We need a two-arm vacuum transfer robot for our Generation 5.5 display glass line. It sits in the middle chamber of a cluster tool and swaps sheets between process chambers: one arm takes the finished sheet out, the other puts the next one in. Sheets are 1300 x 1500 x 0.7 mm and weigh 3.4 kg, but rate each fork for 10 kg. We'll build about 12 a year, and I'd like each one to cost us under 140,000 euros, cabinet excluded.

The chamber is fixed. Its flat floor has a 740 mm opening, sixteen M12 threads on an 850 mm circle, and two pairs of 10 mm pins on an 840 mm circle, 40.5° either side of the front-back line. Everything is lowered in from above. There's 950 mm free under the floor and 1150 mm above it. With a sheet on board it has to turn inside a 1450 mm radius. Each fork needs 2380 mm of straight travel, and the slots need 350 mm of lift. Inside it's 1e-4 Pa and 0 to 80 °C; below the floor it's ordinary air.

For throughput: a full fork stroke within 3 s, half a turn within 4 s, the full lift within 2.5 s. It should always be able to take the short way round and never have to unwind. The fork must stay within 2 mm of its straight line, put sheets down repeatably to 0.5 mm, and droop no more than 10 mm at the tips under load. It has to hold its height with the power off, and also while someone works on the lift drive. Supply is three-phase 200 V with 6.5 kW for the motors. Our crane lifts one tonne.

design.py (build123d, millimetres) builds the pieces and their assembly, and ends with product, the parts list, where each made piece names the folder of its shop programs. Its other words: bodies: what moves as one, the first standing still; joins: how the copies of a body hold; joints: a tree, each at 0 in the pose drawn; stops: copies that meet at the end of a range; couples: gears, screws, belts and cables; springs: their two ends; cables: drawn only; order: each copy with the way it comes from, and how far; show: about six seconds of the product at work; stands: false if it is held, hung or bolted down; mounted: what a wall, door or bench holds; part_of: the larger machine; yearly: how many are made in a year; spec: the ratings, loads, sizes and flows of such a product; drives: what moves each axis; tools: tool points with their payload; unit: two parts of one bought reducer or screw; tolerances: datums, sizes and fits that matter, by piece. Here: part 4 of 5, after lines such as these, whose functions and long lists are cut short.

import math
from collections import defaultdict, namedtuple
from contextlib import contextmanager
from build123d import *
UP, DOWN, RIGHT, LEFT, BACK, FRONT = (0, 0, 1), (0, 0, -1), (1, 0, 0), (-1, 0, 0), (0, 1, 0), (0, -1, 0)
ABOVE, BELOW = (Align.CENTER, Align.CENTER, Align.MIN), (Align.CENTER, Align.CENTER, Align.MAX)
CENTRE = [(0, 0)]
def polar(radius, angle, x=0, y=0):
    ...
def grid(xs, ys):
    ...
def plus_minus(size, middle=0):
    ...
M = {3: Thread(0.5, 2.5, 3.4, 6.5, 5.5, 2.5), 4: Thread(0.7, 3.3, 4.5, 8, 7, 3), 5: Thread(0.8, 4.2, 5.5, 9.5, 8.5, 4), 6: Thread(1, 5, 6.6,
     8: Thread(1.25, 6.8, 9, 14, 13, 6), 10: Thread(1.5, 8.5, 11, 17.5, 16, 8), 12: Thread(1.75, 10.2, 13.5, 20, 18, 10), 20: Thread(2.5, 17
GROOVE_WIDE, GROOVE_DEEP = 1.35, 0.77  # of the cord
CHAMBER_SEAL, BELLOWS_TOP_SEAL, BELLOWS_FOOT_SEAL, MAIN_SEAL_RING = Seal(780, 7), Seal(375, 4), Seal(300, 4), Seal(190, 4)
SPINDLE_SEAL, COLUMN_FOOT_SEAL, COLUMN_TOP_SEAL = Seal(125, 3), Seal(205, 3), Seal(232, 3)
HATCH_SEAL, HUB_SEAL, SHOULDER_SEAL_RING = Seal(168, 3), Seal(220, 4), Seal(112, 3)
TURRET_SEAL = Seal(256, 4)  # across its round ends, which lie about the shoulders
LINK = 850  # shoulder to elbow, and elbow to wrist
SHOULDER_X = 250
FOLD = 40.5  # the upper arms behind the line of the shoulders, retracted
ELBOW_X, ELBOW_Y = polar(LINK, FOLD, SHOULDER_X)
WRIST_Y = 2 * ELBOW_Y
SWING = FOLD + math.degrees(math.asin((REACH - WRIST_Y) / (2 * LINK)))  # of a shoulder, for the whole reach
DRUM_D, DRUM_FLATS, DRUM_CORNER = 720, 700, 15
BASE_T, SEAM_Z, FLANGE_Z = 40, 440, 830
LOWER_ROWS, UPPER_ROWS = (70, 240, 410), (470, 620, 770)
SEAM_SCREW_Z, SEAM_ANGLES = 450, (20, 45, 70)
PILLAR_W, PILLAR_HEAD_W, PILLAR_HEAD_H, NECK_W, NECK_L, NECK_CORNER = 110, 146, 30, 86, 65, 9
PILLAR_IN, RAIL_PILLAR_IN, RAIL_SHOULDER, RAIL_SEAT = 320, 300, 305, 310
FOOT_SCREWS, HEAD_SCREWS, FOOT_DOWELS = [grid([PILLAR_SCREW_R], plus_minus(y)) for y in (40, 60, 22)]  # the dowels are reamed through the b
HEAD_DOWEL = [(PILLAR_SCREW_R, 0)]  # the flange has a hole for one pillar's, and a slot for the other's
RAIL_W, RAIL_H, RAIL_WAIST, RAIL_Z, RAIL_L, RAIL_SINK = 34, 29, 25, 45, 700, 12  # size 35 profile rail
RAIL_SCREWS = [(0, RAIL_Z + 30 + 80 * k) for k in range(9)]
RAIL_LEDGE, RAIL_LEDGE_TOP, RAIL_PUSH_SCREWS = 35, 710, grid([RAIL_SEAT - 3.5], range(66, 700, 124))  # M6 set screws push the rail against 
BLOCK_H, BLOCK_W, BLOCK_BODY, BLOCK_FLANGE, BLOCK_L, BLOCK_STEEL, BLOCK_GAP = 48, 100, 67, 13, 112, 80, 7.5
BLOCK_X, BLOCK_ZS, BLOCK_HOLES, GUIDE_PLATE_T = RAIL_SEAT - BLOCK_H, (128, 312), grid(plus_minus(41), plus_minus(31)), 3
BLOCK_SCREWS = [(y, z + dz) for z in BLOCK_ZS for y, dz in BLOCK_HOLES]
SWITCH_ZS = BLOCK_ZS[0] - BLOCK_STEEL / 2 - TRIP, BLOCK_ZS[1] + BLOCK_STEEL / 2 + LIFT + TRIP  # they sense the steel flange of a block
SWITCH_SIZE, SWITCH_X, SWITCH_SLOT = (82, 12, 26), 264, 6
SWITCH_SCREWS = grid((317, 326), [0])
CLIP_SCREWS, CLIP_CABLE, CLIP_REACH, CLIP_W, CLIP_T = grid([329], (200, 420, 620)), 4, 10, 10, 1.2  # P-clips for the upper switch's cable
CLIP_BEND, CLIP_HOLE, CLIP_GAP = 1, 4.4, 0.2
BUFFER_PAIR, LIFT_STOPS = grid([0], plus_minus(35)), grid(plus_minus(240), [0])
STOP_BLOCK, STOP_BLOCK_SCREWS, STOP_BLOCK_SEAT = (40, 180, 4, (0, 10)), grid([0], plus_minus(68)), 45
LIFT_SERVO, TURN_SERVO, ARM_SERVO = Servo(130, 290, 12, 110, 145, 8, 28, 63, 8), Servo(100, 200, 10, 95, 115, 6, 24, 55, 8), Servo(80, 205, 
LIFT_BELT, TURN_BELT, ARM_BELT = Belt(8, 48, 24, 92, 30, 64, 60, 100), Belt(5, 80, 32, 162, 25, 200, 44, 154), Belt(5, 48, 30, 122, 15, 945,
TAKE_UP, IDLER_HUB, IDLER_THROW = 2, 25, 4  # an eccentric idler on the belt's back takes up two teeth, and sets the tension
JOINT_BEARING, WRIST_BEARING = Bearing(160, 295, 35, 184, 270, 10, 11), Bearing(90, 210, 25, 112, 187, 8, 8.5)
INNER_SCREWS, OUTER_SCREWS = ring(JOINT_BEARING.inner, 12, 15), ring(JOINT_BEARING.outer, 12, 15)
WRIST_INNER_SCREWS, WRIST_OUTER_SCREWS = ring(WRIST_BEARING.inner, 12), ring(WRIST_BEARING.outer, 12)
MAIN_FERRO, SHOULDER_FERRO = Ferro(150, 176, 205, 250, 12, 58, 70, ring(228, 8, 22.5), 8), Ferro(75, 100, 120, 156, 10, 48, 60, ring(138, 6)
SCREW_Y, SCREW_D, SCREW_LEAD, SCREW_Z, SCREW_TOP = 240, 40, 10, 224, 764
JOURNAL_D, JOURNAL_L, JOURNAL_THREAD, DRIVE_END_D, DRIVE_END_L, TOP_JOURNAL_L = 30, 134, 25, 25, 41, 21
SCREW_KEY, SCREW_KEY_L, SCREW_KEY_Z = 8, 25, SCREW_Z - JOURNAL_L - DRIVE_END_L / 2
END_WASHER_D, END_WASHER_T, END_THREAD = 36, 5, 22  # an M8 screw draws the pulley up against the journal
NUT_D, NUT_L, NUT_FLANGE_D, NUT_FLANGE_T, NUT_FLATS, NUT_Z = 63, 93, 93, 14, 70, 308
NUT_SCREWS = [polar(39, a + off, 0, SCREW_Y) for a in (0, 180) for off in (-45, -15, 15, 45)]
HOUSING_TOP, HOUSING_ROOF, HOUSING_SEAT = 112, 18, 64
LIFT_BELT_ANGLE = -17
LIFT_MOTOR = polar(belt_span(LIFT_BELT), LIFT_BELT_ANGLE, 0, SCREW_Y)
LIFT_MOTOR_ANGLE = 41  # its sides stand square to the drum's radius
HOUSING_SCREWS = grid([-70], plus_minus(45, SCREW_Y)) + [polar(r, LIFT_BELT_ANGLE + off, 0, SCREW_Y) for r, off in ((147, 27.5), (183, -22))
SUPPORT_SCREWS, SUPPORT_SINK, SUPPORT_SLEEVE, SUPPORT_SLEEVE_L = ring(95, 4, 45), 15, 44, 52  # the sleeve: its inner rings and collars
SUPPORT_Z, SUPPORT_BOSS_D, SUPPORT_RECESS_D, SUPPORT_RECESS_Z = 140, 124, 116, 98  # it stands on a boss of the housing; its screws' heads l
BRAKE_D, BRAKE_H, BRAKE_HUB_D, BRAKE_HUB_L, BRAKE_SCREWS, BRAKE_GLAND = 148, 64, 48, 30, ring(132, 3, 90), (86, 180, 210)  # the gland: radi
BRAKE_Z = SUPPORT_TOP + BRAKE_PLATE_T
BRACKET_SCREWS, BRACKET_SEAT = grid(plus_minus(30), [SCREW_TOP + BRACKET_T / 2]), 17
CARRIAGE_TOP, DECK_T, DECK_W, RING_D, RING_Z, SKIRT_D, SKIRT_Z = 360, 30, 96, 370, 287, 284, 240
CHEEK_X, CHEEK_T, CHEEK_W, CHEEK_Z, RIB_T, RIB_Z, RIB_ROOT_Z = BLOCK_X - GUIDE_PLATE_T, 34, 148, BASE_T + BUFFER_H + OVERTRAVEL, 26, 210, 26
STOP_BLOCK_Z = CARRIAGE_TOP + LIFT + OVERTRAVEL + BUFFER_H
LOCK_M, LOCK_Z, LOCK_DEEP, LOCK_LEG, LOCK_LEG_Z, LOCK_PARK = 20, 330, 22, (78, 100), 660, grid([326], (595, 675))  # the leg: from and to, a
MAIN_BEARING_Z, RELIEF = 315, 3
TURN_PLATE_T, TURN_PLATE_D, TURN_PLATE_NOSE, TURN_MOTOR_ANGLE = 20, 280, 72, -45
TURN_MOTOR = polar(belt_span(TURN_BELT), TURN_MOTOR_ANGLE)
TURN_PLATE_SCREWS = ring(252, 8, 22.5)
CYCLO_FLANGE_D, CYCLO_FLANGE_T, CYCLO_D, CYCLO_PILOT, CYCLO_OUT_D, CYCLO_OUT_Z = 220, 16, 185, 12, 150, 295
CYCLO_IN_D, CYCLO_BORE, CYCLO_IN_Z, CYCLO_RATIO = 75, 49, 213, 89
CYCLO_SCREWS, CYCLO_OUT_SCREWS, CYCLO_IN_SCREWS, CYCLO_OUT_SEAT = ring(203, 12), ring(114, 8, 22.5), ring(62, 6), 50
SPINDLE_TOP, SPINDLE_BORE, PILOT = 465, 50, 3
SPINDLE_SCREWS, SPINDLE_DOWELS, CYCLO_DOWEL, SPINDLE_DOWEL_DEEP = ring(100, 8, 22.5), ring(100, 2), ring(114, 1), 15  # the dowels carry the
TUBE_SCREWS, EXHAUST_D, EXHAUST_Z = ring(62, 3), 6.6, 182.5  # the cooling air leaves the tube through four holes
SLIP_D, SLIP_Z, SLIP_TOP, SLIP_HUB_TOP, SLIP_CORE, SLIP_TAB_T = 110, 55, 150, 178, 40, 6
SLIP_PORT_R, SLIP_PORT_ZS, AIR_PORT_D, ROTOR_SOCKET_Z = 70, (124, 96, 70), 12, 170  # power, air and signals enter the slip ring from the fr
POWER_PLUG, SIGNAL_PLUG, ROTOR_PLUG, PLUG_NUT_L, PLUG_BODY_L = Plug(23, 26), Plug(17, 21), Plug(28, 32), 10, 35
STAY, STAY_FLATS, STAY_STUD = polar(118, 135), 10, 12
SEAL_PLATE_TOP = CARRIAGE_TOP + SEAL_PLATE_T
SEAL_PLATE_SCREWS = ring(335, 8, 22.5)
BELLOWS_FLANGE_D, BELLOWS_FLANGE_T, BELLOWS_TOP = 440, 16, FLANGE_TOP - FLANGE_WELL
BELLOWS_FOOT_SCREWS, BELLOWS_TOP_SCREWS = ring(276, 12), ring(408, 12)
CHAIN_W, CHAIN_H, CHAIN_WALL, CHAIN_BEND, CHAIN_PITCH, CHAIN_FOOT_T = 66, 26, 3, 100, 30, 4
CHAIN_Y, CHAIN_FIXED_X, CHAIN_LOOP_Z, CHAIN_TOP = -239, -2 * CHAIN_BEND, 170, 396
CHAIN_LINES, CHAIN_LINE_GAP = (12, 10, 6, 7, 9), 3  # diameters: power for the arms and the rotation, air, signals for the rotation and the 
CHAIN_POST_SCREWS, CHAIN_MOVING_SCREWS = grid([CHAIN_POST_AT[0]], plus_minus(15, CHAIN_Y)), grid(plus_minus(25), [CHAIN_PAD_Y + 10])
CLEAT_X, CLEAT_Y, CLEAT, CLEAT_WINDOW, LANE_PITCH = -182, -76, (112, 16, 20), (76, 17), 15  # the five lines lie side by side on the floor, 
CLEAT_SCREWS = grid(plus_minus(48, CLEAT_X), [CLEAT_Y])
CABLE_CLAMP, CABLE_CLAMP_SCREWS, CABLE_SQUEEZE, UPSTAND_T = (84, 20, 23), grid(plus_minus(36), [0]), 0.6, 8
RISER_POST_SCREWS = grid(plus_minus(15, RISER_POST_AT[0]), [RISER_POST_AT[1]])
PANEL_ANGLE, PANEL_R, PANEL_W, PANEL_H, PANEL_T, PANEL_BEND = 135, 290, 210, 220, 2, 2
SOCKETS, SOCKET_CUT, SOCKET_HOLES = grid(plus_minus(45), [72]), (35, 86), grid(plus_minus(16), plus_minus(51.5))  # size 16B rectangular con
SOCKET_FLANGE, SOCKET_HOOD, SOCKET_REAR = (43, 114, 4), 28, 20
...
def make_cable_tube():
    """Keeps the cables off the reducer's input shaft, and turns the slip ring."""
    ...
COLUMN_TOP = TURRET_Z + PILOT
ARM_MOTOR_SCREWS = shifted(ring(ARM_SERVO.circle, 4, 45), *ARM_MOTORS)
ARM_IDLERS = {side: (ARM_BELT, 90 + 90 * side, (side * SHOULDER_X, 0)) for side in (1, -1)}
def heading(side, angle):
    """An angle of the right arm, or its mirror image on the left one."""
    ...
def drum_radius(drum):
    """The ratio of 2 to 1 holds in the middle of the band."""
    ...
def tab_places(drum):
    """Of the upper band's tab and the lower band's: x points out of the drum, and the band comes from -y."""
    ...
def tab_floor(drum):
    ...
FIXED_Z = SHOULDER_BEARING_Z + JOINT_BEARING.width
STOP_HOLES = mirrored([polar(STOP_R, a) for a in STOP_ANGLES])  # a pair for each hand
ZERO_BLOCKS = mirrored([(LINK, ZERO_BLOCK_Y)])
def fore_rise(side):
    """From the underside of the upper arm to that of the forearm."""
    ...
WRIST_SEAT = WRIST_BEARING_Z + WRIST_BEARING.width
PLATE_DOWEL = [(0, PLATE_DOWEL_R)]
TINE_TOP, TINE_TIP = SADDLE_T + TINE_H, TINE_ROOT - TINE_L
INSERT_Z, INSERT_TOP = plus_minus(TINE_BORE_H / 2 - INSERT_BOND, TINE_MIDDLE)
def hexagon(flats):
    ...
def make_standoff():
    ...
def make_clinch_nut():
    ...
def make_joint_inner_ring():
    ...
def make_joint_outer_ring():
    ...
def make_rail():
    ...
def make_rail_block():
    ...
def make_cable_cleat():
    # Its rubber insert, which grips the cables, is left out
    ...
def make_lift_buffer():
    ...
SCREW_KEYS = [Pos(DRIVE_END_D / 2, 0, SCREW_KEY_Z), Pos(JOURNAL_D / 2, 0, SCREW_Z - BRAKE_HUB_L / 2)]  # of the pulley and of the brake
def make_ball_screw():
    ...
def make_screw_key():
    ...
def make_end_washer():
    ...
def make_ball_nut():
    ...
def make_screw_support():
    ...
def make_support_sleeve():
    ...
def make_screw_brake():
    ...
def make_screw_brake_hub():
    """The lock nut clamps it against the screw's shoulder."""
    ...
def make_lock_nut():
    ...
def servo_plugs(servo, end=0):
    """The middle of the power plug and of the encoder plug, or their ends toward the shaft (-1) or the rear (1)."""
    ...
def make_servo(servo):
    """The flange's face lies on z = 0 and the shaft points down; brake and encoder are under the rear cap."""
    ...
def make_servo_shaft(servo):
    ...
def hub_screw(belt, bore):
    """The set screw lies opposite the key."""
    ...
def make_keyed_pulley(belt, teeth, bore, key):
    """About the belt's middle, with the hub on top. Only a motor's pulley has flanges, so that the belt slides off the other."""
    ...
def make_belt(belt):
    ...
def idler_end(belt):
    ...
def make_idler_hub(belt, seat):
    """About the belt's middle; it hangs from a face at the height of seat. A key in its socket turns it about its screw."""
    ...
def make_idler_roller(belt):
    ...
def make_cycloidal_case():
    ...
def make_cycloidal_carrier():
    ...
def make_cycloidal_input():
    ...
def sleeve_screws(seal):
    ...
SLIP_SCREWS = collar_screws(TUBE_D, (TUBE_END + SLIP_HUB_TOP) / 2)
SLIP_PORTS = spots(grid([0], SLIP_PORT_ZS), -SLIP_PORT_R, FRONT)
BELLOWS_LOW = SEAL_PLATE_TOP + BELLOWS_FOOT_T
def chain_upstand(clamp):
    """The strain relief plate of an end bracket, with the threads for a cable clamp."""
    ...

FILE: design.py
def make_chain_end():
    near, far = CHAIN_Y + CHAIN_W / 2 - CHAIN_WALL, CHAIN_MOVING_SCREWS[0][1] + 8
    with BuildPart() as part:
        raise_up(oblong(CHAIN_H, CHAIN_W, 0, (0, CHAIN_Y)), CARRIAGE_TOP, CARRIAGE_TOP + CHAIN_FOOT_T)
        raise_up(oblong(CHAIN_W, far - near, 0, (0, (near + far) / 2)), CARRIAGE_TOP, CARRIAGE_TOP + CHAIN_FOOT_T)
        sink(oblong(CHAIN_H - 2 * CHAIN_WALL, CHAIN_W - 2 * CHAIN_WALL, 0, (0, CHAIN_Y)), CARRIAGE_TOP, CHAIN_TOP)
        holes(spots(CHAIN_MOVING_SCREWS, CARRIAGE_TOP + CHAIN_FOOT_T), M[5].clear, CHAIN_FOOT_T)
        chain_upstand(MOVING_CLAMP)
    return part.part


def make_air_fitting():
    with BuildPart() as part:
        raise_up(disc(AIR_INLET_THREAD), -AIR_INLET_REAR, 0)
        raise_up(hexagon(AIR_INLET_FLATS), 0, 10)
        sink(disc(CHAIN_LINES[2]), -AIR_INLET_REAR, 10)
    return part.part


def make_hose_fitting():
    with BuildPart() as part:
        raise_up(disc(6), -HOSE_FITTING_STUD, 0)
        raise_up(hexagon(HOSE_FITTING_FLATS), 0, 4)
        raise_up(disc(HOSE_FITTING_D), 0, HOSE_FITTING_H)
        holes(spots(CENTRE, HOSE_FITTING_H), CHAIN_LINES[2], HOSE_INSERT)
        holes(spots(CENTRE, HOSE_FITTING_H), HOSE_FITTING_BORE, HOSE_FITTING_H + HOSE_FITTING_STUD)
    return part.part


def make_air_fitting_nut():
    with BuildPart() as part:
        raise_up(hexagon(AIR_INLET_FLATS), 0, AIR_INLET_NUT)
        sink(disc(AIR_INLET_THREAD), 0, AIR_INLET_NUT)
    return part.part


def make_socket():
    width, length, thick = SOCKET_FLANGE
    with BuildPart() as part:
        raise_up(oblong(width, length, 4), 0, thick)
        raise_up(oblong(width, SOCKET_CUT[1] + 7, 4), thick, SOCKET_HOOD)
        sink(oblong(*SOCKET_CUT, 2), SOCKET_HOOD - 12, SOCKET_HOOD)
        raise_up(oblong(SOCKET_CUT[0] - 1, SOCKET_CUT[1] - 1, 2), -SOCKET_REAR, 0)
        holes(spots(SOCKET_HOLES, thick), M[4].clear, thick)
    return part.part


def make_earth_lug():
    with BuildPart() as part:
        raise_up(hull((0, 0, 5.5), (0, -EARTH_LUG_L / 2, 3)), 0, EARTH_LUG_T)
        raise_up(oblong(6, EARTH_LUG_L / 2, 0, (0, -0.75 * EARTH_LUG_L)), 0, 6)
        holes(spots(CENTRE, EARTH_LUG_T), 5.3, EARTH_LUG_T)
    return part.part


def strip(thick, *steps):
    """A band's edge. Each step is an arc: x of its centre, radius of the drum, from and to; straight runs join the arcs."""
    with BuildSketch() as edge:
        with BuildLine():
            ends = []
            for grow in (0, thick):
                arcs = [CenterArc((x, 0), r + grow, start, end - start) for x, r, start, end in steps]
                points = [polar(r + grow, a, x) for x, r, *angles in steps for a in angles]
                if len(arcs) > 1:
                    Line(*points[1:3])
                ends.append((points[0], points[-1]))
            for pair in zip(*ends):
                Line(*pair)
        make_face()
    return edge.sketch


def make_bands(*drums):
    """Two bands, one above the other, that pull against each other. Each parts at its turnbuckle, and ends on a tab in each drum."""
    band, (large, small), (block_l, block_t) = drums[0].band, map(drum_radius, drums), TURNBUCKLE
    leaves, travel = math.degrees(math.acos((large - small) / LINK)), band.large / 2 * math.radians(SWING)
    large_short, small_short = [math.degrees(math.asin((TAB_L / 2 - TAB_WELD) / r)) for r in (large, small)]  # of the middle of the tab
    with BuildPart() as part:
        for way, back, along in ((1, 360, band.turnbuckle), (-1, 0, band.turnbuckle - travel)):
            start, end = band.clock + way * (360 - large_short), SMALL_CLOCK + way * (SMALL_SPREAD + small_short) - back
            extrude(Pos(0, 0, way * BAND_GAP / 2) * strip(band.thick, (0, large, start, way * leaves), (LINK, small, way * leaves, end)), band.width, dir=(0, 0, way))
            radius = large + (small - large) * along / LINK + band.thick / 2
            with Locations(Location((*polar(radius, way * leaves, along), way * (BAND_GAP + band.width) / 2), (0, 0, way * (leaves - 90)))):
                Box(2 * block_l + TURNBUCKLE_GAP, block_t, band.width)
                Box(TURNBUCKLE_GAP, block_t, band.width, mode=Mode.SUBTRACT)
                Cylinder(4, TURNBUCKLE_GAP, rotation=(0, 90, 0))
        for x, r, angle in ((0, large, band.clock), (LINK, small, SMALL_CLOCK - SMALL_SPREAD)):
            extrude(strip(band.thick, (x, r, *plus_minus(math.degrees(TAB_L / 2 / r), angle))), BAND_GAP / 2, both=True)
    return part.part


def make_glass():
    with BuildPart() as part:
        Box(*GLASS, align=ABOVE)
    return part.part


# ================================================================ where each copy goes, on which body, and in what order
PLACES, BODIES, JOINS, ORDER = defaultdict(list), defaultdict(list), [], []
BENCH = [ORDER]  # the steps of the product, and of the groups that are being built aside
HERE, FLIP, UPSIDE_DOWN = Pos(), Rot(180, 0, 0), Rot(0, 180, 0)
HAND, SIZE, LEVEL = {1: "right", -1: "left"}, {1: "Short", -1: "Tall"}, {1: "Lower", -1: "Upper"}


def at(x=0, y=0, z=0, angle=0):
    return Location((x, y, z), (0, 0, angle))


def rounded_off(vector):
    return [round(k, 4) for k in vector]


def way_of(place, way=UP):
    return rounded_off((place * Pos(way)).position - place.position)


def copies(name, body, *places):
    """Enters copies of a piece on a body, and gives their names."""
    names = [f"{name}-{len(PLACES[name]) + k + 1}" for k in range(len(places))]
    PLACES[name] += places
    BODIES[body] += names
    return names


def put(names, way=UP, travel=400):
    BENCH[-1].append({"put": names, "from": list(way), "travel": travel})
    return names


def fit(name, body, *places, way=UP, travel=400):
    return put(copies(name, body, *places), way, travel)


def wind(name, body, place):
    BENCH[-1].append({"put": copies(name, body, place), "in_place": "wound"})


def join(how, names, host):
    JOINS.extend([name, *host, how] for name in names)


def fasten(name, body, places, frame=HERE):
    """Screws or pins, each along its own z; those that come from one side go in together."""
    ways, names = defaultdict(list), []
    for place in places:
        ways[tuple(way_of(frame * place))].append(frame * place)
    for way, group in ways.items():
        names += fit(name, body, *group, way=way, travel=int(name.split("x")[-1]) + 15)
    return names


def pin(size, body, host, places, frame=HERE):
    """Dowels, pressed into the host; a place is the lower end."""
    join("press", fasten(f"Dowel {size}", body, places, frame), host)


def seal(size, body, place, way=UP):
    return fit(f"O-ring {size.bore}x{size.cord}", body, place * Pos(0, 0, (0.5 - GROOVE_DEEP) * size.cord), way=way, travel=100)


@contextmanager
def aside(name, way=UP, travel=900):
    BENCH.append([])
    yield
    ORDER.append({"group": name, "steps": BENCH.pop()})
    put([f"@{name}"], way, travel)


def servo_with_pulley(name, servo, belt, body, place, angle, belt_z):
    """place: the motor's flange. Shaft and pulley are turned to mesh with the belt, which runs at that angle."""
    flip = FLIP if way_of(place)[2] < 0 else HERE
    shaft, rotor = at(*place.position, angle) * flip, f"{name} rotor"
    kind, wheel = name.split()[-1].capitalize(), at(place.position.X, place.position.Y, belt_z, angle) * flip
    put(copies(f"{kind} motor", body, place) + copies(f"{kind} motor shaft", rotor, shaft))
    fit(f"{kind} motor pulley", rotor, wheel, way=way_of(place, DOWN), travel=80)
    fasten("Set screw M5x10", rotor, hub_screw(belt, servo.shaft), wheel)


def idler(name, body, where, seat, screw):
    """where: the belt, its angle and the driven pulley's axis."""
    belt, kind = where[0], name.split()[-1].capitalize()
    place = at(*idler_at(*where), belt.z, where[1])
    put(copies(f"{kind} idler hub", body, place) + copies(f"{kind} idler roller", f"{name} idler", place), DOWN, seat - belt.z + belt.width)
    fasten(screw, body, spots([(-IDLER_THROW, 0)], idler_end(belt), DOWN), place)


def lid_on(name, body, frame, screws, z):
    """z: the seat, in a frame whose z points out of the link."""
    fit(name, body, frame * at(z=z), way=way_of(frame), travel=30)
    fasten("Sunk screw M4x10", body, spots(screws, z + LID_T), frame)


def clamp_lines(body, *places):
    for place in places:
        fit("Cable clamp", body, place, way=way_of(place), travel=30)
        fasten("Screw M5x35", body, clamp_screws(place, z=CABLE_CLAMP[2]))


def build_frame():
    plate = fit("Bottom plate", "frame", HERE)
    pin("10x30", "frame", plate, spots(turned(FOOT_DOWELS, SIDES), BASE_T - 16))
    fit("Lift buffer", "frame", *spots(shifted(BUFFER_PAIR, *LIFT_STOPS), BASE_T), travel=40)
    for side in SIDES:
        turn = at(angle=side)
        with aside(f"rail pillar at {side}", travel=60):
            pillar = fit("Rail pillar", "frame", turn)
            fit("Rail", "frame", turn, way=way_of(turn, LEFT), travel=60)
            fasten("Screw M8x30", "frame", spots(RAIL_SCREWS, RAIL_SEAT - RAIL_H + RAIL_SINK, LEFT), turn)
            fasten("Set screw M6x35", "frame", spots(RAIL_PUSH_SCREWS, RAIL_W / 2 + 35, BACK), turn)
            for z in BLOCK_ZS:
                fit("Rail block", "carriage", turn * at(z=z), travel=800)
            pin("10x30", "frame", pillar, spots(HEAD_DOWEL, FLANGE_Z - 14), turn)
        fasten("Screw M12x45", "frame", spots(FOOT_SCREWS, 13, DOWN), turn)
    fasten("Screw M20x45", "frame", spots(LOCK_PARK, -PILLAR_W / 2, FRONT), at(angle=180))  # kept here until the carriage has to be locked


def build_lift_drive():
    fixed, axis = at(0, SCREW_Y), at(0, SCREW_Y, angle=LIFT_BELT_ANGLE)
    pulley_z = LIFT_BELT.z - LIFT_BELT.width / 2 - 1
    with aside("lift drive", travel=100):
        fit("Lift housing", "frame", HERE)
        with aside("ball screw with its brake and support", travel=150):
            put(copies("Ball screw", "ball screw", axis) + copies("Ball nut", "carriage", HERE))
            fit("Screw key", "ball screw", axis * SCREW_KEYS[1], way=way_of(axis, RIGHT), travel=20)
            put(copies("Screw brake", "frame", fixed) + copies("Screw brake hub", "ball screw", axis), DOWN, 200)
            fit("Brake plate", "frame", fixed, way=DOWN, travel=150)
            fasten("Screw M6x80", "frame", spots(BRAKE_SCREWS, BRAKE_Z + BRAKE_H), fixed)
            fit("Screw spacer", "ball screw", axis, way=DOWN, travel=150)
            put(copies("Screw support", "frame", fixed) + copies("Support sleeve", "ball screw", axis), DOWN, 150)
            fit("Lock nut", "ball screw", axis, way=DOWN, travel=100)
            fit("Screw key", "ball screw", axis * SCREW_KEYS[0], way=way_of(axis, RIGHT), travel=20)
        fasten("Screw M10x90", "frame", spots(SUPPORT_SCREWS, SUPPORT_RECESS_Z, DOWN), fixed)
        fit("Screw pulley", "ball screw", axis * at(z=LIFT_BELT.z), way=DOWN, travel=80)
        fit("End washer", "ball screw", axis * at(z=pulley_z - END_WASHER_T), way=DOWN, travel=20)
        fasten("Screw M8x25", "ball screw", spots(CENTRE, pulley_z - END_WASHER_T, DOWN), axis)
        fasten("Set screw M5x10", "ball screw", hub_screw(LIFT_BELT, DRIVE_END_D), axis * at(z=LIFT_BELT.z))
        with aside("lift motor", travel=100):
            servo_with_pulley("lift", LIFT_SERVO, LIFT_BELT, "frame", LIFT_MOTOR_PLACE, LIFT_BELT_ANGLE, LIFT_BELT.z)
        fasten("Screw M8x25", "frame", spots(LIFT_MOTOR_SCREWS, HOUSING_TOP + LIFT_SERVO.flange))
        wind("Lift belt", "frame", axis * at(z=LIFT_BELT.z))
        idler("lift", "frame", LIFT_IDLER, HOUSING_TOP - HOUSING_ROOF, "Screw M8x60")
    fasten("Screw M10x40", "frame", spots(HOUSING_SCREWS, HOUSING_SEAT))
    fit("Belt guard", "frame", HERE, way=DOWN, travel=30)
    fasten("Sunk screw M4x10", "frame", spots(GUARD_SCREWS, 0, DOWN))
    fit("Cable cleat", "frame", HERE, travel=40)
    fasten("Screw M5x30", "frame", spots(CLEAT_SCREWS, BASE_T + CLEAT[2]))
    fit("Riser post", "frame", HERE, travel=60)
    fasten("Screw M8x40", "frame", spots(RISER_POST_SCREWS, 15, DOWN))
    clamp_lines("frame", *RISER_CLAMPS)


def joint_bearing(inner, outer):
    """Each ring: its body and its place."""
    return put(copies("Joint bearing inner ring", *inner) + copies("Joint bearing outer ring", *outer), travel=200)


def bearing_screws(body, points, frame):
    fasten("Screw M10x40", body, spots(points, JOINT_BEARING.width - JOINT_BEARING.sink), frame)


def rotary_seal(name, unit, fixed, turning, place, screws):
    put(copies(f"{name} housing", fixed, place) + copies(f"{name} sleeve", turning, place), travel=200)
    fasten(screws, fixed, spots(unit.screws, unit.thick), place)
    fasten("Set screw M5x10", turning, sleeve_screws(unit), place)


def build_carriage():
    seat, belt = at(z=MAIN_BEARING_Z), at(angle=TURN_MOTOR_ANGLE)
    with aside("carriage"):
        fit("Carriage", "carriage", HERE)
        with aside("spindle", travel=100):
            spindle = fit("Spindle", "turret", HERE)
            pin("10x30", "turret", spindle, spots(SPINDLE_DOWELS, SPINDLE_TOP - 14))
            joint_bearing(("turret", seat), ("carriage", seat))
            bearing_screws("turret", INNER_SCREWS, seat)
            fit("Cable tube", "turret", HERE, way=DOWN, travel=40)
            fasten("Screw M4x16", "turret", spots(TUBE_SCREWS, CYCLO_OUT_Z + 0.5, DOWN))
        bearing_screws("carriage", OUTER_SCREWS, seat)
        with aside("rotation drive", DOWN, 200):
            fit("Rotation plate", "carriage", HERE)
            carrier = copies("Rotation reducer carrier", "turret", HERE)
            put(copies("Rotation reducer case", "carriage", HERE) + carrier + copies("Rotation reducer input", "rotation input", belt), travel=60)
            pin("10x30", "turret", carrier, spots(CYCLO_DOWEL, CYCLO_OUT_Z - 14))
            fasten("Screw M8x30", "carriage", spots(CYCLO_SCREWS, SKIRT_Z + CYCLO_FLANGE_T))
            fit("Fitting ring", "turret", HERE, travel=20)
            with aside("rotation motor", travel=100):
                servo_with_pulley("rotation", TURN_SERVO, TURN_BELT, "carriage", TURN_MOTOR_PLACE, TURN_MOTOR_ANGLE, TURN_BELT.z)
            fasten("Screw M6x20", "carriage", spots(TURN_MOTOR_SCREWS, SKIRT_Z + TURN_SERVO.flange))
        fasten("Screw M8x25", "carriage", spots(TURN_PLATE_SCREWS, TURN_PLATE_Z + 8.5, DOWN))
        fasten("Screw M10x65", "turret", spots(CYCLO_OUT_SCREWS, CYCLO_OUT_Z - CYCLO_OUT_SEAT, DOWN))
        fit("Rotation pulley", "rotation input", belt * at(z=CYCLO_IN_Z), way=DOWN, travel=100)
        fasten("Screw M5x35", "rotation input", spots(CYCLO_IN_SCREWS, CYCLO_IN_Z - TURN_BELT.width - 1, DOWN), belt)
        wind("Rotation belt", "carriage", belt * at(z=TURN_BELT.z))
        idler("rotation", "carriage", TURN_IDLER, TURN_PLATE_Z, "Screw M8x50")
        fit("Slip ring stay", "carriage", at(*STAY), way=DOWN, travel=40)
        with aside("slip ring", DOWN, 80):
            put(copies("Slip ring stator", "carriage", HERE) + copies("Slip ring rotor", "turret", HERE))
            fit("Column plug", "turret", at(z=ROTOR_SOCKET_Z), travel=30)
        fasten("Set screw M5x10", "turret", SLIP_SCREWS)
        fasten("Screw M6x16", "carriage", spots([STAY], SLIP_TOP - SLIP_TAB_T, DOWN))
        fit("Slip ring plug", "carriage", SLIP_PORTS[0], way=FRONT, travel=30)
        fit("Slip ring signal plug", "carriage", SLIP_PORTS[2], way=FRONT, travel=30)
        fit("Seal plate", "carriage", HERE, travel=150)
        fasten("Screw M8x30", "carriage", spots(SEAL_PLATE_SCREWS, SEAL_PLATE_TOP - 9))
        seal(MAIN_SEAL_RING, "carriage", at(z=SEAL_PLATE_TOP))
        rotary_seal("Main seal", MAIN_FERRO, "carriage", "turret", at(z=SEAL_PLATE_TOP), "Screw M8x25")
    for turn in (at(angle=side) for side in SIDES):
        fit("Guide plate", "carriage", *[turn * Location(Plane((CHEEK_X, 0, z), BACK, RIGHT)) for z in BLOCK_ZS], travel=300)
        fasten("Screw M8x30", "carriage", spots(BLOCK_SCREWS, BLOCK_X + BLOCK_FLANGE, RIGHT), turn)
    fasten("Set screw M8x20", "carriage", spots(BLOCK_PUSHERS, -BLOCK_W / 2 - 20, FRONT))  # they are set before the blocks' screws are tightened
    fit("Screw M8x30", "carriage", *spots(NUT_SCREWS, NUT_Z - NUT_FLANGE_T, DOWN), way=DOWN, travel=31)  # the driver reaches them with the carriage raised


def close_frame():
    back, front, top = at(angle=90), at(angle=270), at(0, SCREW_Y, SCREW_TOP)
    for turn in (back, front):
        fit("Cover pillar", "frame", turn, way=way_of(turn, RIGHT), travel=100)
        fasten("Screw M12x45", "frame", spots(FOOT_SCREWS, 13, DOWN), turn)
    fit("Chain post", "frame", HERE, travel=60)
    fasten("Screw M8x40", "frame", spots(CHAIN_POST_SCREWS, 15, DOWN))
    put(copies("Cable chain", "frame", HERE) + copies("Cable chain end", "carriage", HERE), travel=800)
    fasten("Screw M5x12", "frame", spots(CHAIN_POST_SCREWS, CARRIAGE_TOP + CHAIN_FOOT_T))
    fasten("Screw M5x12", "carriage", spots(CHAIN_MOVING_SCREWS, CARRIAGE_TOP + CHAIN_FOOT_T))
    clamp_lines("frame", FIXED_CLAMP)
    clamp_lines("carriage", MOVING_CLAMP, LUG_CLAMP)
    inner = copies("Screw bearing inner ring", "ball screw", top)
    put(inner + copies("Screw bearing outer ring", "frame", top), travel=60)
    join("press", inner, ["Ball screw-1"])
    join("snap", fit("Circlip", "ball screw", at(0, SCREW_Y), travel=30), ["Ball screw-1"])
    fit("Screw bracket", "frame", HERE, travel=150)
    fasten("Screw M8x30", "frame", spots(BRACKET_SCREWS, PILLAR_IN + BRACKET_SEAT, RIGHT), back)
    with aside("mounting flange", travel=200):
        fit("Mounting flange", "frame", HERE)
        fit("Stop block", "frame", *[at(*stop) for stop in LIFT_STOPS], way=DOWN, travel=40)
        fasten("Screw M8x60", "frame", spots(shifted(STOP_BLOCK_SCREWS, *LIFT_STOPS), FLANGE_Z - STOP_BLOCK_SEAT, DOWN))
        fit("Lift buffer", "frame", *spots(shifted(BUFFER_PAIR, *LIFT_STOPS), STOP_BLOCK_Z, DOWN), way=DOWN, travel=40)
    for turn in (at(angle=a) for a in QUARTERS):
        ears = [turn * p for p in spots(HEAD_SCREWS, FLANGE_Z - PILLAR_HEAD_H, DOWN)]
        ORDER.append({"put": copies("Screw M10x45", "frame", *ears), "path": [[0, 0, -50], way_of(turn, (150, 0, 0))]})
    fit("Limit switch", "frame", *[at(z=z) for z in SWITCH_ZS], way=BACK, travel=30)
    fasten("Screw M4x20", "frame", spots(shifted(SWITCH_SCREWS, *grid([0], SWITCH_ZS)), PILLAR_W / 2 + SWITCH_SIZE[1], BACK))
    fit("Cable clip", "frame", *[Location(Plane((x + CLIP_REACH, PILLAR_W / 2, z), LEFT, BACK)) for x, z in CLIP_SCREWS], way=BACK, travel=20)
    fasten("Screw M4x10", "frame", spots(CLIP_SCREWS, PILLAR_W / 2 + 2 * CLIP_T + CLIP_GAP, BACK))
    seal(BELLOWS_FOOT_SEAL, "carriage", at(z=SEAL_PLATE_TOP))
    seal(BELLOWS_TOP_SEAL, "frame", at(z=BELLOWS_TOP))
    put(copies("Bellows top flange", "frame", HERE) + copies("Bellows", "frame", HERE) + copies("Bellows foot flange", "carriage", HERE), travel=550)
    fasten("Screw M8x25", "carriage", spots(BELLOWS_FOOT_SCREWS, BELLOWS_LOW))
    fasten("Screw M8x20", "frame", spots(BELLOWS_TOP_SCREWS, BELLOWS_TOP + BELLOWS_FLANGE_T - 9))


def build_turret():
    seal(SPINDLE_SEAL, "turret", at(z=SPINDLE_TOP))
    with aside("column", travel=500):
        fit("Column foot", "turret", HERE)
        seal(COLUMN_FOOT_SEAL, "turret", at(z=COLUMN_Z))
        column = fit("Column", "turret", HERE, travel=30)
        fasten("Screw M8x30", "turret", spots(COLUMN_FOOT_SCREWS, SPINDLE_TOP - PILOT + 9, DOWN))
    fasten("Screw M10x45", "turret", spots(SPINDLE_SCREWS, COLUMN_Z + FOOT_SPIGOT))
    pin("8x20", "turret", column, spots(COLUMN_DOWEL, COLUMN_TOP - 9))
    seal(COLUMN_TOP_SEAL, "turret", at(z=COLUMN_TOP))
    with aside("turret", travel=300):
        turret = fit("Turret", "turret", HERE)
        fit("Hose fitting", "turret", at(*HOSE_AT, TURRET_Z) * FLIP, way=DOWN, travel=30)
        for side, hand in HAND.items():
            with aside(f"{hand} arm motor", DOWN, 80):
                servo_with_pulley(f"{hand} arm", ARM_SERVO, ARM_BELT, "turret", ARM_MOTOR_PLACES[side], 0, ARM_BELT.z)
        fasten("Screw M6x20", "turret", spots(ARM_MOTOR_SCREWS, TURRET_Z - ARM_SERVO.flange, DOWN))
    fasten("Screw M8x60", "turret", spots(COLUMN_SCREWS, TURRET_SPLIT - COLUMN_SCREW_SINK))
    pin("8x20", "turret", turret, spots(TURRET_DOWELS, TURRET_SPLIT - 9))
    fit("Turret O-ring", "turret", at(z=TURRET_SPLIT + (0.5 - GROOVE_DEEP) * TURRET_SEAL.cord), travel=50)
    with aside("turret lid", travel=80):
        fit("Turret lid", "turret", HERE)
        for side, hand in HAND.items():
            idler(f"{hand} arm", "turret", ARM_IDLERS[side], TURRET_SPLIT, "Screw M8x60")
    fasten("Screw M8x30", "turret", spots(TURRET_SCREWS, TURRET_TOP - 9))


def build_shoulder(side):
    hand, size = HAND[side], SIZE[side]
    arm, driven = f"{hand} upper arm", f"{hand} reducer input"
    fixed, turning = at(side * SHOULDER_X, 0, TURRET_TOP), at(side * SHOULDER_X, 0, TURRET_TOP, heading(side, FOLD))
    with aside(f"{hand} reducer", travel=100):
        put(copies("Arm reducer housing", "turret", fixed) + copies("Arm reducer output", arm, turning) + copies("Arm reducer input", driven, fixed))
        fit("Arm pulley", driven, fixed * at(z=WAVE_IN_Z), way=DOWN, travel=30)
        fasten("Screw M4x25", driven, spots(WAVE_IN_SCREWS, WAVE_IN_Z - ARM_BELT.width - 1, DOWN), fixed)
    fasten("Screw M6x25", "turret", spots(WAVE_SCREWS, WAVE_FLANGE_T), fixed)
    wind("Arm belt", "turret", at(side * SHOULDER_X, 0, ARM_BELT.z, 90 + 90 * side))
    hatch = at(side * HATCH_X, 0, TURRET_Z, heading(side, 0))
    with aside(f"{hand} hatch", DOWN, 15):
        fit("Turret hatch", "turret", hatch)
        seal(HATCH_SEAL, "turret", hatch)
    for row, way in ((HATCH_SCREWS[::2], BACK), (HATCH_SCREWS[1::2], FRONT)):  # they are tightened with the lift raised
        screws = copies("Sunk screw M6x20", "turret", *[hatch * p for p in spots(row, -HATCH_T, DOWN)])
        ORDER.append({"put": screws, "path": [[0, 0, -22], [k * TURRET_W / 2 for k in way_of(hatch, way)]]})
    fit({1: "Short", -1: "Long"}[side] + " output shaft", arm, turning, travel=30)
    fasten("Screw M8x20", arm, spots(WAVE_OUT_SCREWS, WAVE_OUT_Z + OUTPUT_FLANGE_T), turning)
    seal(HUB_SEAL, "turret", fixed)
    with aside(f"{hand} hub", travel=300):
        hub_copy = fit(f"{size} hub", "turret", fixed)
        pin("8x20", "turret", hub_copy, spots(HUB_DOWEL, HUB_FLANGE_T, DOWN), fixed)
    fasten("Screw M8x25", "turret", spots(HUB_SCREWS, HUB_FLANGE_T), fixed)
    top = fixed * at(z=HUB_H + HUB_SPIGOT + RISE[side])
    seal(SHOULDER_SEAL_RING, "turret", top)
    rotary_seal("Shoulder seal", SHOULDER_FERRO, "turret", arm, top, "Screw M6x20")
    pin("10x65", "turret", hub_copy, spots(turned(FIXED_DOWEL, [heading(side, FIXED_HEADING)]), HUB_H + RISE[side] - 14), fixed)


def lay_tabs(name, drum, body, frame, opens):
    for place in (frame * place for place in tab_places(drum)):
        BENCH[-1].append({"put": copies(f"{name} band tab", body, place), "path": [way_of(place, (2 * TAB_T, 0, 0)), [k * UPPER.depth for k in opens]]})

def screw_tabs(drum, body, frame, opens):
    """Through the link's open side. For the driver, the joint is turned until the tab faces along the link."""
    for place in (frame * place for place in tab_places(drum)):
        screws = copies("Sunk screw M4x10", body, *[place * screw for screw in spots(TAB_SCREWS, tab_floor(drum) + TAB_LEDGE, RIGHT)])
        BENCH[-1].append({"put": screws, "path": [way_of(place, (TAB_L / 2, 0, 0)), [k * UPPER.depth for k in opens]]})


def build_upper_arm(side):
    hand, size, z = HAND[side], SIZE[side], UPPER_Z + RISE[side]
    arm, fore = f"{hand} upper arm", f"{hand} forearm"
    link, fixed = at(side * SHOULDER_X, 0, z, heading(side, FOLD)), at(side * SHOULDER_X, 0, z, heading(side, FIXED_HEADING))
    elbow, turning = link * at(LINK), at(side * ELBOW_X, ELBOW_Y, z, heading(side, FOLD + SMALL_CLOCK))
    with aside(arm, travel=300):
        body = fit("Upper arm", arm, link)
        for ring_body, inner, outer, seat in (("turret", fixed, link, SHOULDER_BEARING_Z), (fore, turning, elbow, ELBOW_BEARING_Z)):
            joint_bearing((ring_body, inner * at(z=seat)), (arm, outer * at(z=seat)))
            bearing_screws(arm, OUTER_SCREWS, outer * at(z=seat))
        with aside(f"{hand} shoulder pulley", travel=150):
            pulley, stops = fit("Shoulder pulley", "turret", fixed), STOP_HOLES[side < 0::2]
            pin(f"{STOP_PIN}x{STOP_SUNK + STOP_H}", "turret", pulley, spots(stops, DRUM_HIGH - STOP_SUNK), fixed)
            fit("Shoulder buffer", "turret", *[fixed * p for p in spots(stops, DRUM_HIGH)], travel=60)
        pulley = fit("Elbow pulley", fore, turning, way=DOWN, travel=150)
        bearing_screws(fore, ELBOW_PULLEY_SCREWS, turning * at(z=ELBOW_BEARING_Z))
        pin("10x65", fore, pulley, spots(ELBOW_DOWEL, ELBOW_BEARING_Z - 14), turning)
        pin("6x16", arm, body, spots(ELBOW_COVER_DOWELS, 9, DOWN), link)
        for block in spots(ZERO_BLOCKS, UPPER.depth):
            fit("Zero block", arm, link * block, travel=20)
            fasten("Sunk screw M4x16", arm, spots(ZERO_SCREWS, ZERO_BLOCK[2]), link * block)
    fasten("Screw M10x65", "turret", spots(FIXED_SCREWS, FIXED_Z + FIXED_SEAT), fixed)
    lay_tabs("Shoulder", SHOULDER_DRUM, "turret", fixed, UP)
    lay_tabs("Elbow", ELBOW_DRUM, fore, turning, DOWN)
    wind("Upper bands", arm, link * at(z=UPPER_BAND.z) * (HERE if side > 0 else FLIP))
    screw_tabs(SHOULDER_DRUM, "turret", fixed, UP)
    screw_tabs(ELBOW_DRUM, fore, turning, DOWN)
    with aside(f"{hand} elbow post", DOWN, 350):
        fit("Elbow cover", arm, link)
        with aside(f"{hand} post", travel=30):
            post_copy = fit(f"{size} post", arm, elbow)
            pin("8x20", arm, post_copy, spots(POST_CIRCLE[:1], POST_Z + 9, DOWN), elbow)
        fasten("Screw M8x20", arm, spots(POST_CIRCLE[1:], POST_Z - POST_SEAT, DOWN), elbow)
    fasten("Sunk screw M6x20", arm, spots(ELBOW_COVER_SCREWS, -ELBOW_COVER_T, DOWN), link)
    lid_on("Upper arm lid", arm, link * FLIP, ARM_LID_SCREWS, -LID_T)  # once the bands are tensioned
    fit("Friction shim", arm, link * at(z=BAR_Z + PILOT - SHIM_T), travel=60)
    fit("Drive bar", arm, link, travel=60)
    fasten("Screw M8x25", arm, spots(BAR_CENTRE_SCREWS + BAR_END_SCREWS, BAR_Z + BAR_T - BAR_SINK), link)
    lid_on("Shoulder lid", arm, link, SHOULDER_LID_SCREWS, UPPER.depth - LID_T)
    spacer_copy = fit(f"{size} spacer", fore, turning)
    if side < 0:
        pin("10x30", fore, spacer_copy, spots(ELBOW_DOWEL, fore_rise(side) + PILOT - SPACER_DOWEL_DEEP + 1), turning)
    pin("8x20", arm, post_copy, spots(POST_CIRCLE[:1], fore_rise(side) + POST_TOP - 9), elbow * at(angle=side * ELBOW_CLOCK))


def build_fork(side, wrist):
    """wrist: the frame of the wrist plate."""
    fork, level = f"{HAND[side]} fork", LEVEL[side]
    fit(f"{level} wrist plate", fork, wrist)
    lid_on("Wrist plate lid", fork, wrist, PLATE_LID_SCREWS, PLATE_T - LID_T)
    rings = []
    for x in TINE_XS:
        root = at(x, WRIST_Y, PLATE_Z[side])
        fit("Tine saddle", fork, root, way=DOWN, travel=30)
        fasten("Screw M5x40", fork, spots(SADDLE_SCREWS, SADDLE_T + SADDLE_SEAT), root)
        fasten("Set screw M8x12", fork, spots(LEVEL_SCREWS, INSERT_Z - 12, DOWN), root)
        with aside(f"{fork} tine at {x}", travel=60):
            tine = fit("Tine", fork, root)
            join("glue", fit("Tine insert", fork, root, way=BACK, travel=200), tine)
            fit("Tine cap", fork, root, way=FRONT, travel=80)
            seats = [root * p for p in spots(grid([0], PAD_YS), TINE_TOP)]
            pads, heads = fit("Pad", fork, *seats, travel=20), [seat * at(z=PAD_T - PAD_SINK) for seat in seats]
            fasten("Sunk screw M4x16", fork, heads[:1])
            fasten("Sunk screw M4x8", fork, heads[1:])
            rings += fit("Pad ring", fork, *seats, travel=20)
            JOINS.extend([*pair, "press"] for pair in zip(rings[-len(pads):], pads))
        fit("Tine clamp", fork, root, travel=30)
        fasten("Screw M6x40", fork, spots(ROOT_SCREWS, TINE_TOP + ROOT_SEAT), root)
    return rings


def build_forearm(side):
    hand, level = HAND[side], LEVEL[side]
    arm, fore, fork = f"{hand} upper arm", f"{hand} forearm", f"{hand} fork"
    link = at(side * ELBOW_X, ELBOW_Y, FORE_Z[side], heading(side, 180 - FOLD))
    closed = link if side > 0 else link * at(z=FORE.depth) * FLIP  # z points from the closed face into the link
    post_frame, opens = closed * at(LINK), way_of(closed)
    wrist = at(*post_frame.position) * (HERE if side > 0 else UPSIDE_DOWN)
    with aside(fore, travel=400):
        fit(f"{level} forearm", fore, link)
        fit("Wrist post", fore, post_frame, way=opens, travel=100)
        fasten("Screw M8x20", fore, spots(WRIST_POST_SCREWS, 8.5, DOWN), post_frame)
        with aside(f"{hand} wrist", opens, 120):
            pulley = fit("Wrist pulley", fork, wrist)
            put(copies("Wrist bearing inner ring", fore, post_frame * at(z=WRIST_BEARING_Z)) + copies("Wrist bearing outer ring", fork, wrist * at(z=WRIST_BEARING_Z)), way_of(closed, DOWN), 80)
            fasten("Screw M8x30", fork, spots(WRIST_OUTER_SCREWS, WRIST_BEARING_Z + WRIST_BEARING.sink, DOWN), wrist)
            pin("8x20", fork, pulley, spots(PLATE_DOWEL, WRIST_TOP - 9), wrist)
        fasten("Screw M8x30", fore, spots(WRIST_INNER_SCREWS, WRIST_SEAT - WRIST_BEARING.sink), post_frame)
        lay_tabs("Wrist", WRIST_DRUM, fork, wrist, opens)
        wind("Forearm bands", fore, link * at(LINK, 0, FORE_BAND.z, 180) * (FLIP if side > 0 else HERE))
        screw_tabs(WRIST_DRUM, fork, wrist, opens)
        lid_on(f"{level} forearm lid", fore, closed, FORE_LID_SCREWS, FORE.depth - LID_T)
        plate = wrist * at(z=WRIST_TOP - PILOT)
        with aside(fork, opens, 60):
            rings = build_fork(side, plate)
        fasten("Screw M8x30", fork, spots(PLATE_SCREWS, PILOT + PLATE_SEAT), plate)
    through = fore_rise(side) + ELBOW_SEAT - ELBOW_ROOF_Z - 4
    fasten(f"Screw M10x{through}", fore, spots(turned(FOREARM_SCREWS, [-side * ELBOW_CLOCK]), ELBOW_SEAT), link)
    put(copies("Steady bearing inner ring", arm, link * at(z=STEADY_Z)) + copies("Steady bearing outer ring", fore, link * at(z=STEADY_Z)), travel=100)
    head = at(side * ELBOW_X, ELBOW_Y, FORE_Z[side], heading(side, FOLD + ELBOW_CLOCK))
    with aside(f"{hand} post pulley", travel=100):
        fit("Post pulley", arm, head)
        lay_tabs("Post", POST_DRUM, arm, head, UP)
    fasten("Screw M8x25", arm, spots(POST_CIRCLE[1:], POST_PULLEY_TOP - 8.5), head)
    screw_tabs(POST_DRUM, arm, head, UP)
    lid_on("Elbow lid", fore, link, ELBOW_LID_SCREWS, FORE.depth - LID_T)  # once the bands are tensioned, through its opening
    lid_on("Tip cover", fore, link * Location(Plane((LINK + TIP_FLAT, 0, FORE_BAND.z), x_dir=BACK, z_dir=RIGHT)), TIP_SCREWS, 0)
    for window in WINDOWS if side < 0 else ():
        lid_on("Window lid", fore, link * at(*window), WINDOW_SCREWS, FORE.depth - LID_T)
    return rings


def build_panel():
    outward, board = way_of(PANEL_PLACE), shifted(BOARD_HOLES, (0, BOARD_Y))
    with aside("connector panel", outward, 200):
        panel = fit("Connector panel", "frame", PANEL_PLACE)
        join("press", fit("Standoff", "frame", *[PANEL_PLACE * p for p in spots(board, PANEL_T, DOWN)], way=outward, travel=20), panel)
        nuts = [PANEL_PLACE * p for p in spots(shifted(SOCKET_HOLES, *SOCKETS), 0, DOWN)]
        join("press", fit("Clinch nut", "frame", *nuts, way=way_of(PANEL_PLACE, DOWN), travel=20), panel)
        fit("Junction board", "frame", BOARD_PLACE, way=way_of(BOARD_PLACE), travel=20)
        fasten("Screw M3x8", "frame", spots(BOARD_HOLES, BOARD_T), BOARD_PLACE)
        for name, place in zip(("Power socket", "Signal socket"), spots(SOCKETS, PANEL_T)):
            fit(name, "frame", PANEL_PLACE * place, way=outward, travel=40)
            fasten("Screw M4x8", "frame", spots(SOCKET_HOLES, SOCKET_FLANGE[2]), PANEL_PLACE * place)
        fit("Air fitting", "frame", PANEL_PLACE * at(*AIR_INLET, PANEL_T), way=outward, travel=40)
        fit("Air fitting nut", "frame", PANEL_PLACE * at(*AIR_INLET, -AIR_INLET_NUT), way=way_of(PANEL_PLACE, DOWN), travel=30)
    fit("Earth lug", "frame", at(*EARTH, BASE_T), travel=20)
    fasten("Button screw M5x8", "frame", spots(PANEL_BASE_SCREWS, BASE_T + PANEL_T) + spots([EARTH], BASE_T + EARTH_LUG_T))


def close_drum():
    for turn in (at(angle=a) for a in QUARTERS):
        outward, lower = way_of(turn * at(angle=45), RIGHT), "Panel cover" if way_of(turn * at(angle=45), RIGHT) == way_of(PANEL_PLACE) else "Lower cover"
        with aside(f"lower cover {len(PLACES['Seam strip']) + 1}", outward, 150):
            cover = fit(lower, "frame", turn)
            join("weld", fit("Seam strip", "frame", turn, way=[-k for k in outward], travel=30), cover)
        fit("Upper cover", "frame", turn, way=outward, travel=150)
        fasten("Button screw M5x8", "frame", sum(cover_screws(LOWER_ROWS + UPPER_ROWS), []) + radial(DRUM_D / 2, SEAM_ANGLES, SEAM_SCREW_Z), turn)
    join("snap", seal(CHAMBER_SEAL, "frame", at(z=FLANGE_Z) * FLIP, DOWN), ["Mounting flange-1"])


LIFT_MOTOR_PLACE, TURN_MOTOR_PLACE = at(*LIFT_MOTOR, HOUSING_TOP, LIFT_MOTOR_ANGLE + 90), at(*TURN_MOTOR, SKIRT_Z, TURN_MOTOR_ANGLE - 90)
ARM_MOTOR_PLACES = {side: at(side * ARM_MOTOR_X, 0, TURRET_Z, side * 90) * FLIP for side in HAND}
BOARD_PLACE = PANEL_PLACE * at(0, BOARD_Y, PANEL_T - BOARD_OFF) * UPSIDE_DOWN
GLASS_Y = WRIST_Y + (PAD_YS[0] + PAD_YS[-1]) / 2

build_frame()
build_lift_drive()
build_panel()
build_carriage()
close_frame()
build_turret()
for arm_side in HAND:
    build_shoulder(arm_side)
for arm_side in HAND:
    build_upper_arm(arm_side)
PAD_RINGS = {arm_side: build_forearm(arm_side) for arm_side in HAND}
close_drum()
for arm_side, fork_rings in PAD_RINGS.items():
    sheet = copies("Glass sheet", f"{HAND[arm_side]} fork", at(0, GLASS_Y, PLATE_Z[arm_side] + TINE_TOP + PAD_TOP))
    ORDER.append({"put": sheet, "path": [[0, 0, 5], [0, -GLASS[1] - 100, 0]]})
    JOINS.extend([*sheet, fork_rings[tine + k], "rests"] for tine in (0, -len(PAD_YS)) for k in (0, 6))


# ================================================================ cables and the air hose, all in air
COLUMN_PLUG_TOP, FLOOR_Z = ROTOR_SOCKET_Z + PLUG_BODY_L, BASE_T + 10


def cable(d, finish, *runs):
    """Each run is a body and its corners, which are rounded to more than three diameters; a fourth number gives a corner a radius of its own."""
    corners = [(body, Vector(point[:3]), (*point, 3.1 * d)[3]) for body, points in runs for point in points]
    ways = [(b[1] - a[1]).normalized() for a, b in zip(corners, corners[1:])]
    through = [(*corners[0][:2], ways[0])]
    for (body, point, radius), before, after in zip(corners[1:], ways, ways[1:]):
        cut = radius * math.tan(math.radians(before.get_angle(after)) / 2)
        for end, way in ((point - before * cut, before), (point + after * cut, after)):
            through += [(body, end, way)] * ((end - through[-1][1]).length > 0.2)
    through.append((*corners[-1][:2], ways[-1]))
    return {"d": d, "finish": finish, "through": [[body, rounded_off(point), rounded_off(way)] for body, point, way in through]}


def lead_out(place, point, length):
    """From a plug's end straight out along the z of its frame."""
    return [tuple((place * Pos(*point[:2], point[2] + k * length)).position) for k in (0, 1)]


def from_socket(number, up, length, across=0):
    x, y = SOCKETS[number]
    return lead_out(PANEL_PLACE, (x + across, y + up, PANEL_T - SOCKET_REAR), -length)


def from_board(plug, length):
    return lead_out(BOARD_PLACE, (*BOARD_PLUGS[plug], BOARD_T + BOARD_PLUG_H), length)


def to_motor(place, servo, plug, end, length):
    return lead_out(place, servo_plugs(servo, end)[plug], end * length)[::-1]


def down_to(points, z):
    return points + [(*points[-1][:2], z)]


def in_clamp(clamp, line, z):
    """The point at that height on the upright through a line's groove."""
    return *tuple((clamp * Pos(lane_offset(line), 0, CHAIN_LINES[line] / 2)).position)[:2], z


def through_chain(line, finish, start, end):
    """One of the chain's lines: from its start along the floor, up the riser post and over into the chain, out of that and over to its end."""
    x, y, arch = CLEAT_X + LANE_PITCH * (2 - line), CHAIN_Y + lane_offset(line), CHAIN_TOP + 42 + 14 * line
    bend = [(bx, y, z, CHAIN_BEND) for a in range(195, 360, 30) for bx, z in [polar(CHAIN_BEND / math.cos(math.radians(15)), a, -CHAIN_BEND, CHAIN_LOOP_Z)]]
    riser = [in_clamp(RISER_CLAMPS[0], line, z) for z in (FLOOR_Z, arch)]
    fixed = start + [(x, 0, FLOOR_Z), (x, CLEAT_Y - CLEAT[1] - 4, FLOOR_Z), *riser, *[in_clamp(FIXED_CLAMP, line, z) for z in (arch, CARRIAGE_TOP)], *bend]
    return cable(CHAIN_LINES[line], finish, ("frame", fixed), ("carriage", [in_clamp(MOVING_CLAMP, line, z) for z in (CARRIAGE_TOP, end[0][2])] + end))


def to_slip_ring(line):
    z = SLIP_PORT_ZS[line // 2]
    return [in_clamp(LUG_CLAMP, line, CHAIN_TOP + 38 + 4 * line), in_clamp(LUG_CLAMP, line, z), (0, -150, z), (0, -SLIP_PORT_R - PLUG_BODY_L * (line != 2), z)]


def to_lift_motor(plug, z):
    x, y, end = to_motor(LIFT_MOTOR_PLACE, LIFT_SERVO, plug, -1, 1)[-1]
    return [(-88, 152, z), (64, 152, z), (x, y, z), (x, y, end)]


def to_screw_brake():
    radius, angle, z = BRAKE_GLAND
    return [(*polar(radius + out, angle, 0, SCREW_Y), z) for out in (28, 0)]


def to_switch(lane):
    floor, x, y, z, off = BASE_T + 4, 290 + 15 * lane, PILLAR_W / 2 + SWITCH_SIZE[1], SWITCH_ZS[lane], 8 * lane
    clips = CLIP_SCREWS[0][0] + CLIP_REACH, PILLAR_W / 2 + CLIP_T + CLIP_CABLE / 2
    last = [(x, y + 25 + off, 110), (*clips, 160), (*clips, z - SWITCH_SIZE[2] / 2)] if lane else [(x, y + 25, z), (x, y, z)]
    start = from_board(f"J{5 + lane}", 30)
    return down_to(start + [(-85, 118 + off, start[0][2])], floor) + [(LIFT_MOTOR[0], 80 + off, floor), (x, y + 25 + off, floor), *last]


def up_the_column(side, plug):
    """With half a turn of slack, so that the turret can be lifted until the motors' plugs are in reach."""
    x, y = -side * 7, side * (7 - 14 * plug)
    slack = [(*polar(side * (82 - 20 * plug), a + 40 * plug), COLUMN_Z + 75 + 20 * plug + 22 * k) for k, a in enumerate(range(150, 331, 60))]
    return "turret", [(x, y, COLUMN_PLUG_TOP), (x, y, COLUMN_Z + 35 + 20 * plug), *slack] + to_motor(ARM_MOTOR_PLACES[side], ARM_SERVO, 1 - plug, 1, 80)


def hose_up_the_column():
    """From the column's plug to the fitting in the turret's floor, with a turn and a half of slack for the same purpose."""
    coil = [(*polar(46, 90 * k + 90), COLUMN_Z + 90 + 17 * k, 30) for k in range(6)]
    return "turret", [(0, 0, COLUMN_PLUG_TOP), (0, 0, COLUMN_Z + 22, 30), *coil, (*HOSE_AT, COLUMN_Z + 195, 30), (*HOSE_AT, TURRET_Z - HOSE_FITTING_H + HOSE_INSERT)]


POWER, SIGNAL, AIR = "orange rubber", "green rubber", "blue plastic"
CABLES = [
    cable(13, POWER, ("frame", from_socket(0, 30, 1)[:1] + to_lift_motor(0, BASE_T + SOCKETS[0][1] + 30))),
    cable(7, SIGNAL, ("frame", from_board("J2", 45) + to_lift_motor(1, 175))),
    cable(5, POWER, ("frame", from_socket(0, 38, 20, -13) + to_screw_brake())),
    through_chain(0, POWER, from_socket(0, 6, 60, -8), to_slip_ring(0)),
    through_chain(1, POWER, down_to(from_socket(0, 2, 40, 8), FLOOR_Z), to_motor(TURN_MOTOR_PLACE, TURN_SERVO, 0, 1, 70)),
    through_chain(2, AIR, lead_out(PANEL_PLACE, (*AIR_INLET, PANEL_T - AIR_INLET_REAR), -15) + [(-200, 140, FLOOR_Z + 10), (CLEAT_X, 30, FLOOR_Z + 10)], to_slip_ring(2)),
    through_chain(3, SIGNAL, down_to(from_board("J3", 62), FLOOR_Z), to_motor(TURN_MOTOR_PLACE, TURN_SERVO, 1, 1, 85)),
    through_chain(4, SIGNAL, down_to(from_board("J4", 65), FLOOR_Z), to_slip_ring(4)),
    *[cable(d, finish, up_the_column(side, plug)) for side in HAND for plug, (d, finish) in enumerate(((8, POWER), (6, SIGNAL)))],
    cable(CHAIN_LINES[2], AIR, hose_up_the_column()),
    cable(9, SIGNAL, ("frame", from_socket(1, 15, 35) + from_board("J1", 36)[::-1])),
    *[cable(CLIP_CABLE, "black rubber", ("frame", to_switch(lane))) for lane in (0, 1)],
    cable(4, "#b5c400 rubber", ("frame", from_socket(0, -34, 20, -10) + [(EARTH[0], EARTH[1] - 20, BASE_T + 30), (EARTH[0], EARTH[1] - 60, BASE_T + 30), (EARTH[0], EARTH[1] - 60, BASE_T + 3), (EARTH[0], EARTH[1] - EARTH_LUG_L, BASE_T + 3)])),
]


def placed(name, piece):
    return [place * piece for place in PLACES[name]]


if __name__ == "__main__":
    assembly = Compound(children=[
        *placed("Bottom plate", make_bottom_plate()),  # Bottom plate
        *placed("Lift buffer", make_lift_buffer()),  # Lift buffer
        *placed("Rail pillar", make_rail_pillar()),  # Rail pillar
        *placed("Rail", make_rail()),  # Rail
        *placed("Rail block", make_rail_block()),  # Rail block
        *placed("Lift housing", make_lift_housing()),  # Lift housing
        *placed("Ball screw", make_ball_screw()),  # Ball screw
        *placed("Ball nut", make_ball_nut()),  # Ball nut
        *placed("Screw brake", make_screw_brake()),  # Screw brake
        *placed("Screw brake hub", make_screw_brake_hub()),  # Screw brake hub
        *placed("Brake plate", make_brake_plate()),  # Brake plate
        *placed("Screw spacer", make_screw_spacer()),  # Screw spacer
        *placed("Screw support", make_screw_support()),  # Screw support
        *placed("Support sleeve", make_support_sleeve()),  # Support sleeve
        *placed("Lock nut", make_lock_nut()),  # Lock nut
        *placed("Screw key", make_screw_key()),  # Screw key
        *placed("Screw pulley", make_keyed_pulley(LIFT_BELT, LIFT_BELT.driven, DRIVE_END_D, SCREW_KEY)),  # Screw pulley
        *placed("End washer", make_end_washer()),  # End washer
        *placed("Lift motor", make_servo(LIFT_SERVO)),  # Lift motor
        *placed("Lift motor shaft", make_servo_shaft(LIFT_SERVO)),  # Lift motor shaft
        *placed("Lift motor pulley", make_keyed_pulley(LIFT_BELT, LIFT_BELT.driver, LIFT_SERVO.shaft, LIFT_SERVO.key)),  # Lift motor pulley
        *placed("Lift belt", make_belt(LIFT_BELT)),  # Lift belt
        *placed("Lift idler hub", make_idler_hub(LIFT_BELT, HOUSING_TOP - HOUSING_ROOF)),  # Lift idler hub
        *placed("Lift idler roller", make_idler_roller(LIFT_BELT)),  # Lift idler roller
        *placed("Belt guard", make_belt_guard()),  # Belt guard
        *placed("Cable cleat", make_cable_cleat()),  # Cable cleat
        *placed("Riser post", make_riser_post()),  # Riser post
        *placed("Cable clamp", make_cable_clamp()),  # Cable clamp
        *placed("Connector panel", make_connector_panel()),  # Connector panel
        *placed("Standoff", make_standoff()),  # Standoff
        *placed("Clinch nut", make_clinch_nut()),  # Clinch nut
        *placed("Junction board", make_junction_board()),  # Junction board
        *placed("Power socket", make_socket()),  # Power socket
        *placed("Signal socket", make_socket()),  # Signal socket
        *placed("Air fitting", make_air_fitting()),  # Air fitting
        *placed("Air fitting nut", make_air_fitting_nut()),  # Air fitting nut
        *placed("Earth lug", make_earth_lug()),  # Earth lug
        *placed("Carriage", make_carriage()),  # Carriage
        *placed("Spindle", make_spindle()),  # Spindle
        *placed("Joint bearing inner ring", make_joint_inner_ring()),  # Joint bearing inner ring
        *placed("Joint bearing outer ring", make_joint_outer_ring()),  # Joint bearing outer ring
        *placed("Cable tube", make_cable_tube()),  # Cable tube
        *placed("Rotation plate", make_rotation_plate()),  # Rotation plate
        *placed("Rotation reducer case", make_cycloidal_case()),  # Rotation reducer case
        *placed("Rotation reducer carrier", make_cycloidal_carrier()),  # Rotation reducer carrier
        *placed("Rotation reducer input", make_cycloidal_input()),  # Rotation reducer input
        *placed("Fitting ring", make_fitting_ring()),  # Fitting ring
        *placed("Rotation motor", make_servo(TURN_SERVO)),  # Rotation motor
        *placed("Rotation motor shaft", make_servo_shaft(TURN_SERVO)),  # Rotation motor shaft
        *placed("Rotation motor pulley", make_keyed_pulley(TURN_BELT, TURN_BELT.driver, TURN_SERVO.shaft, TURN_SERVO.key)),  # Rotation motor pulley
